Hi, we need a dish for the labs that grow spheroids and suspension cells. In ordinary dishes the cells settle and stick, and the labs lose a week's work. I want a single-use, see-through culture dish with a lid, in the size sold as "100 × 20", where fewer than one in ten of the cells that would grab a normal tissue-culture dish manage to hold on. They put in about 15 ml, keep it at 37 °C in a humid incubator, look at it from below on an inverted microscope, then bin it. So I need at least 50 cm² of flat floor, bowed by no more than 0.3 mm, and no more than 1.2 mm of material between cells and objective. The culture has to breathe with the lid on, but dust mustn't fall in.

It has to suit the racks, stage holders and lids people already own: base 85 to 91 mm across and 13 to 20 mm high, lid 1 to 3 mm wider inside than the base and 6 to 10.5 mm high. People stack them eight high, often wet, and the stack mustn't slide apart or cling. Leave 8 mm of bare wall for gloved fingers with the lid on. If someone leans on the lid's edge with a pen, the dish must stay covered all round. Keep the pair under 25 g. It ships sterile (assurance level 10⁻³), sees −20 to 60 °C, and gets a quick outside wipe with 70% ethanol.

Plan on 500,000 a year at about 60 euro cents each, packed and sterile. We're a normal lab-plastics firm: thermoforming, blow moulding, injection moulding, welding, printing and wet coating in a clean room, with outside toolmakers, sheet and resin suppliers, and contract sterilisers.

---

**What the dish has to survive**

The loads are small. Polystyrene at 19 g a pair weighs 0.19 N, and a 16.5 ml fill adds 0.16 N. The brief asks for stacks of eight with 15 ml each. I size for ten with 16.5 ml, so the bottom lid carries nine dishes, about 3.2 N.

The harder demands are optical and geometric: a flat, clear floor, a surface cells cannot hold, and a lid that breathes without opening when it is pressed at the edge.

**Keeping cells off the floor**

A poured gel layer repels cells, but a 1 mm layer on a 0.9 mm floor puts 1.9 mm under the cells, against a limit of 1.2 mm. I choose a bound film of polyvinylpyrrolidone hydrogel, 5 microns thick, on the floor and inner wall. It holds a layer of water that leaves proteins, and so cells, little to anchor to.

The film covers about 106 cm². That is 0.05 ml of dry polymer, or about 1.3 ml of a 4% solution. It is dispensed, spread, dried at 40 °C, bonded under UV, rinsed and dried. This needs an open, smooth inside, so the base has no grid, ribs or steps there.

**Material and wall, set by price and weight**

Cyclic olefin is clear and clean. At roughly €20 a kilogram, though, 19 g costs about 40 cents, two thirds of the whole budget. Medical polystyrene is clear, much cheaper, and available in grades that stay clear when irradiated. Both pieces use it.

The wall is 0.9 mm in both pieces. At 1.2 mm the pair would weigh about 25 g, which is the limit. At 0.9 mm the floor, simply supported on its foot, sags about 0.03 mm under 15 ml and its own weight (5.35qa⁴/(64 × 1.35D), with q = 35 Pa, a = 42.35 mm and D = 0.22 N m).

**Moulded, with the gates at the side**

Thermoforming is the cheaper tool. But drawing a dish this deep stretches the sheet to about 1.8 times its area, so the wall thins unevenly, and a solid foot ring 0.5 mm wide cannot be formed. At 500,000 a year, injection moulding in polished, straight-pull tools pays for itself.

A centre gate would leave its mark in the field of view, so both pieces are gated at the side. In the base the melt then runs about 123 mm to the far rim, some 137 times the wall, which an easy-flowing grade should fill.

- The base parts 0.2 mm below its rim and is gated there, where the lid's skirt covers the scar.
- The lid parts 0.2 mm above its mouth. A flat cuts 0.2 mm off the lip at the gate, so a trimmed scar stays below the lip.
- Walls have 2° of draft. Free edges are rounded to 0.2 mm so that they cut neither glove nor bag.

**A tall base near the top of the class**

The base is 89.2 mm across the rim and 19.5 mm high. Inside the 0.4 mm corner radius the flat floor is 85.4 mm across, or 57 cm². A base 85 mm across would leave about 52 cm², barely enough.

Height buys grip. The lid overlaps the base by 7.3 mm, and 10.4 mm of straight wall stays bare below it. A 13 mm base under the same lid would leave about 4 mm.

**Breathing without opening**

A lid lying flat on a level rim can be sealed by a film of condensate. Six low ribs under the ceiling therefore hold it 0.2 mm off the rim, which leaves a slit of about 55 mm² (277 mm × 0.2 mm, less the ribs). Gas rises inside the skirt and turns over the rim; settling dust would have to travel upwards.

The pen sets the rib height. Pressed between two ribs, the lid pivots on the line through them, 38.4 mm from the centre. The ceiling meets the rim 6 mm further out, after 1.9° of tilt, and the far skirt rises 2.9 mm. That leaves 4.4 mm of overlap. Only a press on the extreme edge, outside the rim, tips the lid further; with the lid pushed fully towards the pen, that takes about 2 N (0.083 N × 43.6 mm / 1.9 mm). Ribs 0.5 mm high would let the far side rise 7.1 mm out of a 7.0 mm overlap, and the dish would open.

Three ribs would rock through a smaller angle, but a press of about 0.08 N at the edge would start it. With six it takes about 0.4 N.

The skirt clears the rim by 0.8 mm all round, so the lid drops on freely. A chamfer inside the mouth catches a lid set down 1.5 mm off centre. The ribs start far enough in that a lid pushed fully to one side still lands on the outer 0.3 mm of the rim's flat. In that position, 3.2 N gives about 7.5 MPa on a contact of 0.23 × 0.31 mm if six ribs share it, and 15 MPa if only three do, still well below the yield of polystyrene.

**Stacks that neither slide nor cling**

A foot ring under the base, 85.2 mm outside and 1 mm high, drops inside a rim on the lid below, 86.4 mm inside and 0.8 mm high. Side play is 0.6 mm each way. The foot is 0.2 mm taller than the rim, so the floor does not ride on it.

Each ring has one break about 7 mm wide that lets air in when wet dishes are parted. Both rings are 0.5 mm wide, just over half the wall, so they leave no sink marks. A 1.6 mm dot beside each break is sunk 0.15 mm; on the lid, this keeps the next dish's foot from riding on it.

**From mould to bag**

There are no bought parts in the dish; resin, coating solution, bags and irradiation are bought in.

1. Mould both pieces, cool them, remove static and inspect.
2. Coat and dry the inside of the base.
3. Lower the lid onto the base at any rotation.
4. Seal each dish in a peel bag and pack five to a case.
5. Irradiate in the bag to ISO 11137, then test and release the lot.

**Check against the brief**

- Base 85–91 × 13–20 mm: met, 89.2 × 19.5 mm.
- Lid 1–3 mm wider inside: met, 1.6 to 2.0 mm above the lead-in. Height 6–10.5 mm: met, 8.4 mm, or 9.2 mm with the stacking rim.
- Flat floor of 50 cm²: met, 57 cm².
- At most 1.2 mm of material under the cells: met, 0.9 mm plus the film over the 55 cm² inside the foot ring; above the ring itself it is 1.9 mm. The foot adds 1 mm of air on a flat stage.
- Floor bow of 0.3 mm: to be tested. An edge-gated floor tends to bow, so both mould halves must cool evenly.
- Attachment under one in ten: to be tested; each lot is released at under 5%.
- Breathing, dust kept out: to be tested, because condensate may bridge parts of a 0.2 mm slit.
- Covered under a pen: missed at the extreme edge. Pressed over the rim, the lid rocks and keeps 4.4 mm of overlap, but about 2 N outside the rim can tip it open. That is the price of a loose lid that vents all round; before release, the lid needs a light hold on the base. If the pen presses with 10 N, its moment about the rim is 19 N mm and the lid's weight balances 3.6 N mm, so the far side, which has by then risen 2.9 mm, must be held down with about 0.17 N (15.4 N mm / 89 mm). Still to be worked out, with moulded trials, is a catch or a snug fit that does this every time, comes off easily, leaves the slit open and suits the dishes people already own. The model doesn't have it.
- Eight high without sliding apart: to be tested. The rings engage by 0.8 mm, but only 0.4 mm of that is on straight flanks, so a hard knock can lift a dish over. Wet clinging: to be tested.
- 8 mm of bare wall: met, 10.4 mm.
- Under 25 g: met, 19 g.
- −20 to 60 °C: met for the polystyrene, which softens near 90 °C; the film's hold on it at −20 °C is to be tested.
- Ethanol wipe: to be tested on moulded parts.
- Sterility: to be tested, by validating the dose.
- 60 cents: not costed. Polystyrene, two mouldings, no fasteners and a thin film all serve it, but resin, moulding, coating, bagging, irradiation and the tools' share must be priced and added up before tools are ordered.

Nothing seals or latches. The dish spills when tipped, and gripping the skirt lifts only the lid.

design.py (build123d, millimetres) builds the pieces and their assembly, and ends with product, the parts list, where each made piece names the folder of its shop programs. Its other words: bodies: what moves as one, the first standing still; joints: a tree, each at 0 in the pose drawn; loose: taken away before the rest moves; order: each copy with the way it comes from, and how far; show: about six seconds of the product at work; carries: the load of its use; yearly: how many are made in a year; spec: the ratings, loads, sizes and flows of such a product; turn: leaves its place by turning.

FILE: design.py
"""Cell-repellent culture dish, 100 x 20 class, with a vented lid."""
from math import radians, tan

from build123d import *


# Both mouldings
WALL = 0.9
DRAFT = 2
INSIDE_R = 0.4  # where a wall meets the floor or the ceiling
OUTSIDE_R = 0.8
EDGE_R = 0.2  # rings, ribs and free edges, which must cut neither glove nor bag
RING_W = 0.5  # foot ring and stacking rim at the root, thin enough to leave no sink
BREAK = 10  # degrees; one break in each ring lets the air out of a stack
DOT_D = 1.6  # a dot at each break
DOT_DEPTH = 0.15  # sunk, so that no foot rides on it
DOT_R = 41.5
BEVEL = 45  # flanks of dots and vent ribs

# Base: standard "dish 90", sold as 100 mm
BASE_D = 89.2  # at the rim
BASE_H = 19.5
FOOT_D = 85.2  # outside; drops into the stacking rim of the dish below
FOOT_H = 1  # holds the floor 0.2 above the stacking rim below
FOOT_BREAK_ANGLE = 142
FILM_UM = 5  # cell-repellent film on the floor and the inner wall, in microns

# Lid: standard "dish 90 lid"
LID_D = 93.5  # over the lip
LID_H = 8.4  # from the mouth to the top face
LIP_W = 0.2
LIP_H = 1.2
LEAD_IN_W = 0.5  # chamfer inside the mouth
LEAD_IN_H = 0.8
GATE_FLAT_DRAFT = 1  # a flat takes off the lip at the gate, so that the scar lies below it
STACK_D = 86.4  # inside the stacking rim
STACK_H = 0.8
STACK_BREAK_ANGLE = 150  # midway between two vent ribs
VENTS = 6
VENT_W = 0.8
VENT_L = 3  # ends inside the skirt's wall
VENT_R = 43  # where the ribs begin
VENT_GAP = 0.2

SLOPE = tan(radians(DRAFT))
CEILING = LID_H - WALL
LID_Z = BASE_H + VENT_GAP - CEILING
LIFT = 30


def corners(sketch, *points):
    """The sketch's vertices at these points."""
    return [sketch.vertices().sort_by_distance(point)[0] for point in points]


def broken_ring(diameter, break_angle):
    """Outline of a ring on this mean diameter, with round ends at its break."""
    with BuildSketch() as outline:
        with BuildLine(mode=Mode.PRIVATE) as path:
            CenterArc((0, 0), diameter / 2, break_angle + BREAK / 2, 360 - BREAK)
        SlotArc(path.wire(), RING_W)
    return outline.sketch


def make_base():
    """Origin: on the bench, under the middle of the floor."""
    rim_r = BASE_D / 2
    heel = (rim_r - (BASE_H - FOOT_H) * SLOPE, FOOT_H)
    rim = [(rim_r, BASE_H), (rim_r - WALL, BASE_H)]
    corner = (heel[0] - WALL + WALL * SLOPE, FOOT_H + WALL)
    underside = Plane.XY.offset(FOOT_H)
    with BuildPart() as base:
        # Floor and wall
        with BuildSketch(Plane.XZ) as section:
            Polygon((0, FOOT_H), heel, *rim, corner, (0, FOOT_H + WALL), align=None)
            fillet(corners(section, heel), OUTSIDE_R)
            fillet(corners(section, corner), INSIDE_R)
            fillet(corners(section, *rim), EDGE_R)
        revolve()
        # Foot ring, rounded at tip and root
        with BuildSketch(underside):
            add(broken_ring(FOOT_D - RING_W, FOOT_BREAK_ANGLE))
        extrude(amount=-FOOT_H, taper=DRAFT)
        levels = base.edges(Select.LAST).group_by(Axis.Z)
        fillet(levels[0] + levels[-1], EDGE_R)
        # Dot
        with BuildSketch(underside):
            with PolarLocations(DOT_R, 1, FOOT_BREAK_ANGLE):
                Circle(DOT_D / 2)
        extrude(amount=DOT_DEPTH, taper=BEVEL, mode=Mode.SUBTRACT)
        fillet(base.edges(Select.LAST).group_by(Axis.Z)[-1], INSIDE_R)
    return base.part


def make_lid():
    """Origin: the middle of the skirt's mouth."""
    skirt_r = LID_D / 2 - LIP_W
    bore_r = skirt_r - WALL
    corner = (bore_r - CEILING * SLOPE, CEILING)
    lead_in = [(bore_r - LEAD_IN_H * SLOPE, LEAD_IN_H), (bore_r + LEAD_IN_W, 0)]
    lip = [(LID_D / 2 - LIP_H * SLOPE, LIP_H), (skirt_r - (LIP_H + LIP_W) * SLOPE, LIP_H + LIP_W)]
    shoulder = (skirt_r - LID_H * SLOPE, LID_H)
    top = Plane.XY.offset(LID_H)
    with BuildPart() as rib:
        with BuildSketch():
            SlotOverall(VENT_L, VENT_W)
        extrude(amount=-VENT_GAP, taper=BEVEL)
        fillet(rib.edges().group_by(Axis.Z)[0], EDGE_R)
    with BuildPart() as lid:
        # Top, skirt, lip and lead-in
        with BuildSketch(Plane.XZ) as section:
            Polygon((0, CEILING), corner, *lead_in, (LID_D / 2, 0), *lip, shoulder, (0, LID_H), align=None)
            fillet(corners(section, shoulder), OUTSIDE_R)
            fillet(corners(section, corner), INSIDE_R)
            fillet(corners(section, *lead_in, *lip), EDGE_R)
        revolve()
        # Gate flat, then the mouth's outer edge all round
        split(bisect_by=Plane.YZ.offset(-skirt_r).rotated((0, GATE_FLAT_DRAFT, 0)))
        fillet(lid.faces().sort_by(Axis.Z)[0].outer_wire().edges(), EDGE_R)
        # Vent ribs, run into the skirt so that they span the base's rim wherever the lid sits
        with Locations((0, 0, CEILING)), PolarLocations(VENT_R + VENT_L / 2, VENTS):
            add(rib)
        fillet(lid.edges(Select.NEW), EDGE_R)
        # Stacking rim, rounded at root and tip
        with BuildSketch(top):
            add(broken_ring(STACK_D + RING_W, STACK_BREAK_ANGLE))
        extrude(amount=STACK_H, taper=DRAFT)
        levels = lid.edges(Select.LAST).group_by(Axis.Z)
        fillet(levels[0] + levels[-1], EDGE_R)
        # Dot
        with BuildSketch(top):
            with PolarLocations(DOT_R, 1, STACK_BREAK_ANGLE):
                Circle(DOT_D / 2)
        extrude(amount=-DOT_DEPTH, taper=BEVEL, mode=Mode.SUBTRACT)
        fillet(lid.edges(Select.LAST).group_by(Axis.Z)[0], INSIDE_R)
    return lid.part


if __name__ == "__main__":
    assembly = Compound(children=[
        Location((0, 0, 0)) * make_base(),  # Base-1
        Location((0, 0, LID_Z)) * make_lid(),  # Lid-1
    ])

# Handling: where the fingers grip, and the weights that they lift (N)
ON_SKIRT = [LID_D / 2 - LIP_W - LID_H / 2 * SLOPE, 0, LID_Z + LID_H / 2]
ON_WALL = [BASE_D / 2 - (BASE_H - LID_Z / 2) * SLOPE, 0, LID_Z / 2]
LID_N = 0.083
DISH_N = 0.186  # empty; a working fill of 16.5 ml adds 0.16
RANGE_C = [-20, 60]

product = {
    "name": "Cell-repellent culture dish 100 x 20 with vented lid",
    "yearly": 500000,
    "pieces": {
        "Base": {"folder": "base", "material": "PS medical", "finish": "clear",
                 "inside": "clear cell-repellent hydrogel"},
        "Lid": {"folder": "lid", "material": "PS medical", "finish": "clear"},
    },
    "bodies": {"base": ["Base-1"], "lid": ["Lid-1"]},
    # Only its weight keeps the lid on; it turns without end, comes right off and has 0.8 of side play
    "joints": [{"name": "lid", "type": "turn-slide", "on": "base", "moves": "lid", "at": [0, 0, BASE_H],
                "axis": [0, 0, 1], "range": {"slide": [0, LIFT], "turn": [-180, 180]}, "loose": True}],
    "order": [{"put": ["Base-1"]}, {"put": ["Lid-1"], "from": [0, 0, 1], "travel": LIFT}],
    "show": [{"move": {"lid.slide": LIFT}, "seconds": 2}, {"move": {"lid.turn": 60}, "seconds": 1},
             {"move": {"lid.slide": 0}, "seconds": 2}, {"move": {"lid.turn": 0}, "seconds": 1}],
    "carries": [{"on": ["Lid-1"], "newtons": 3.2}],  # nine filled dishes stacked on it
    "spec": {
        "size": [LID_D, LID_D, LID_Z + LID_H + STACK_H],
        "grams": 19,
        "mates": [["Base-1", "dish 90"], ["Lid-1", "dish 90 lid"]],
        "wetted": ["Base-1", "Lid-1"],  # the lid by condensate only
        "meets": ["water", "ethanol"],  # watery culture medium inside, a brief wipe of 70% ethanol outside
        "surface": {
            "on": "Base-1", "faces": "floor and inner wall", "um": FILM_UM,
            "film": "neutral hydrogel: 4% polyvinylpyrrolidone with photoinitiator, in alcohol",
            "applied": "dispensed, spread, dried at 40 C, bonded under UV, rinsed and dried",
            "release": "each lot: under 5% of the cell attachment of a tissue-culture surface; ISO 10993-5",
        },
        "sterile": {
            "pack": "closed dish, sealed singly in a peel bag, five to a case",
            "by": "irradiation in the bag by a contract steriliser, to ISO 11137", "sal": 1e-3,
            "release": "each lot: no detectable endotoxin, DNase, RNase or human DNA",
        },
        "range_c": RANGE_C,
        "celsius": RANGE_C,
        "acts": [
            {"act": "lid off", "joint": "lid.slide", "from": 0, "to": LIFT, "grip": "Lid-1", "at": ON_SKIRT,
             "hold": "Base-1", "by": ["weight"], "curve": [[0, LID_N], [LIFT, LID_N]], "source": "worked"},
            {"act": "lid on", "joint": "lid.slide", "from": LIFT, "to": 0, "grip": "Lid-1", "at": ON_SKIRT,
             "hold": "Base-1", "by": ["weight"], "curve": [[LIFT, -LID_N], [0, -LID_N]], "source": "worked"},
            {"act": "turn the lid to feel it seated", "joint": "lid.turn", "from": 0, "to": 60, "grip": "Lid-1",
             "at": ON_SKIRT, "hold": "Base-1", "by": [["Lid-1", "Base-1"]],
             "curve": [[0, 1.5], [3, 1.2], [60, 1.2]], "source": "worked"},
            {"act": "lift", "mate": "bench", "from": 0, "to": 50, "grip": "Base-1", "at": ON_WALL,
             "by": ["weight"], "curve": [[0, DISH_N], [50, DISH_N]], "source": "worked"},
            {"act": "stack it on another dish", "mate": "dish 90 lid", "from": LIFT, "to": 0, "grip": "Base-1",
             "at": ON_WALL, "by": ["weight"], "curve": [[LIFT, -DISH_N], [0, -DISH_N]], "source": "worked"},
        ],
    },
}
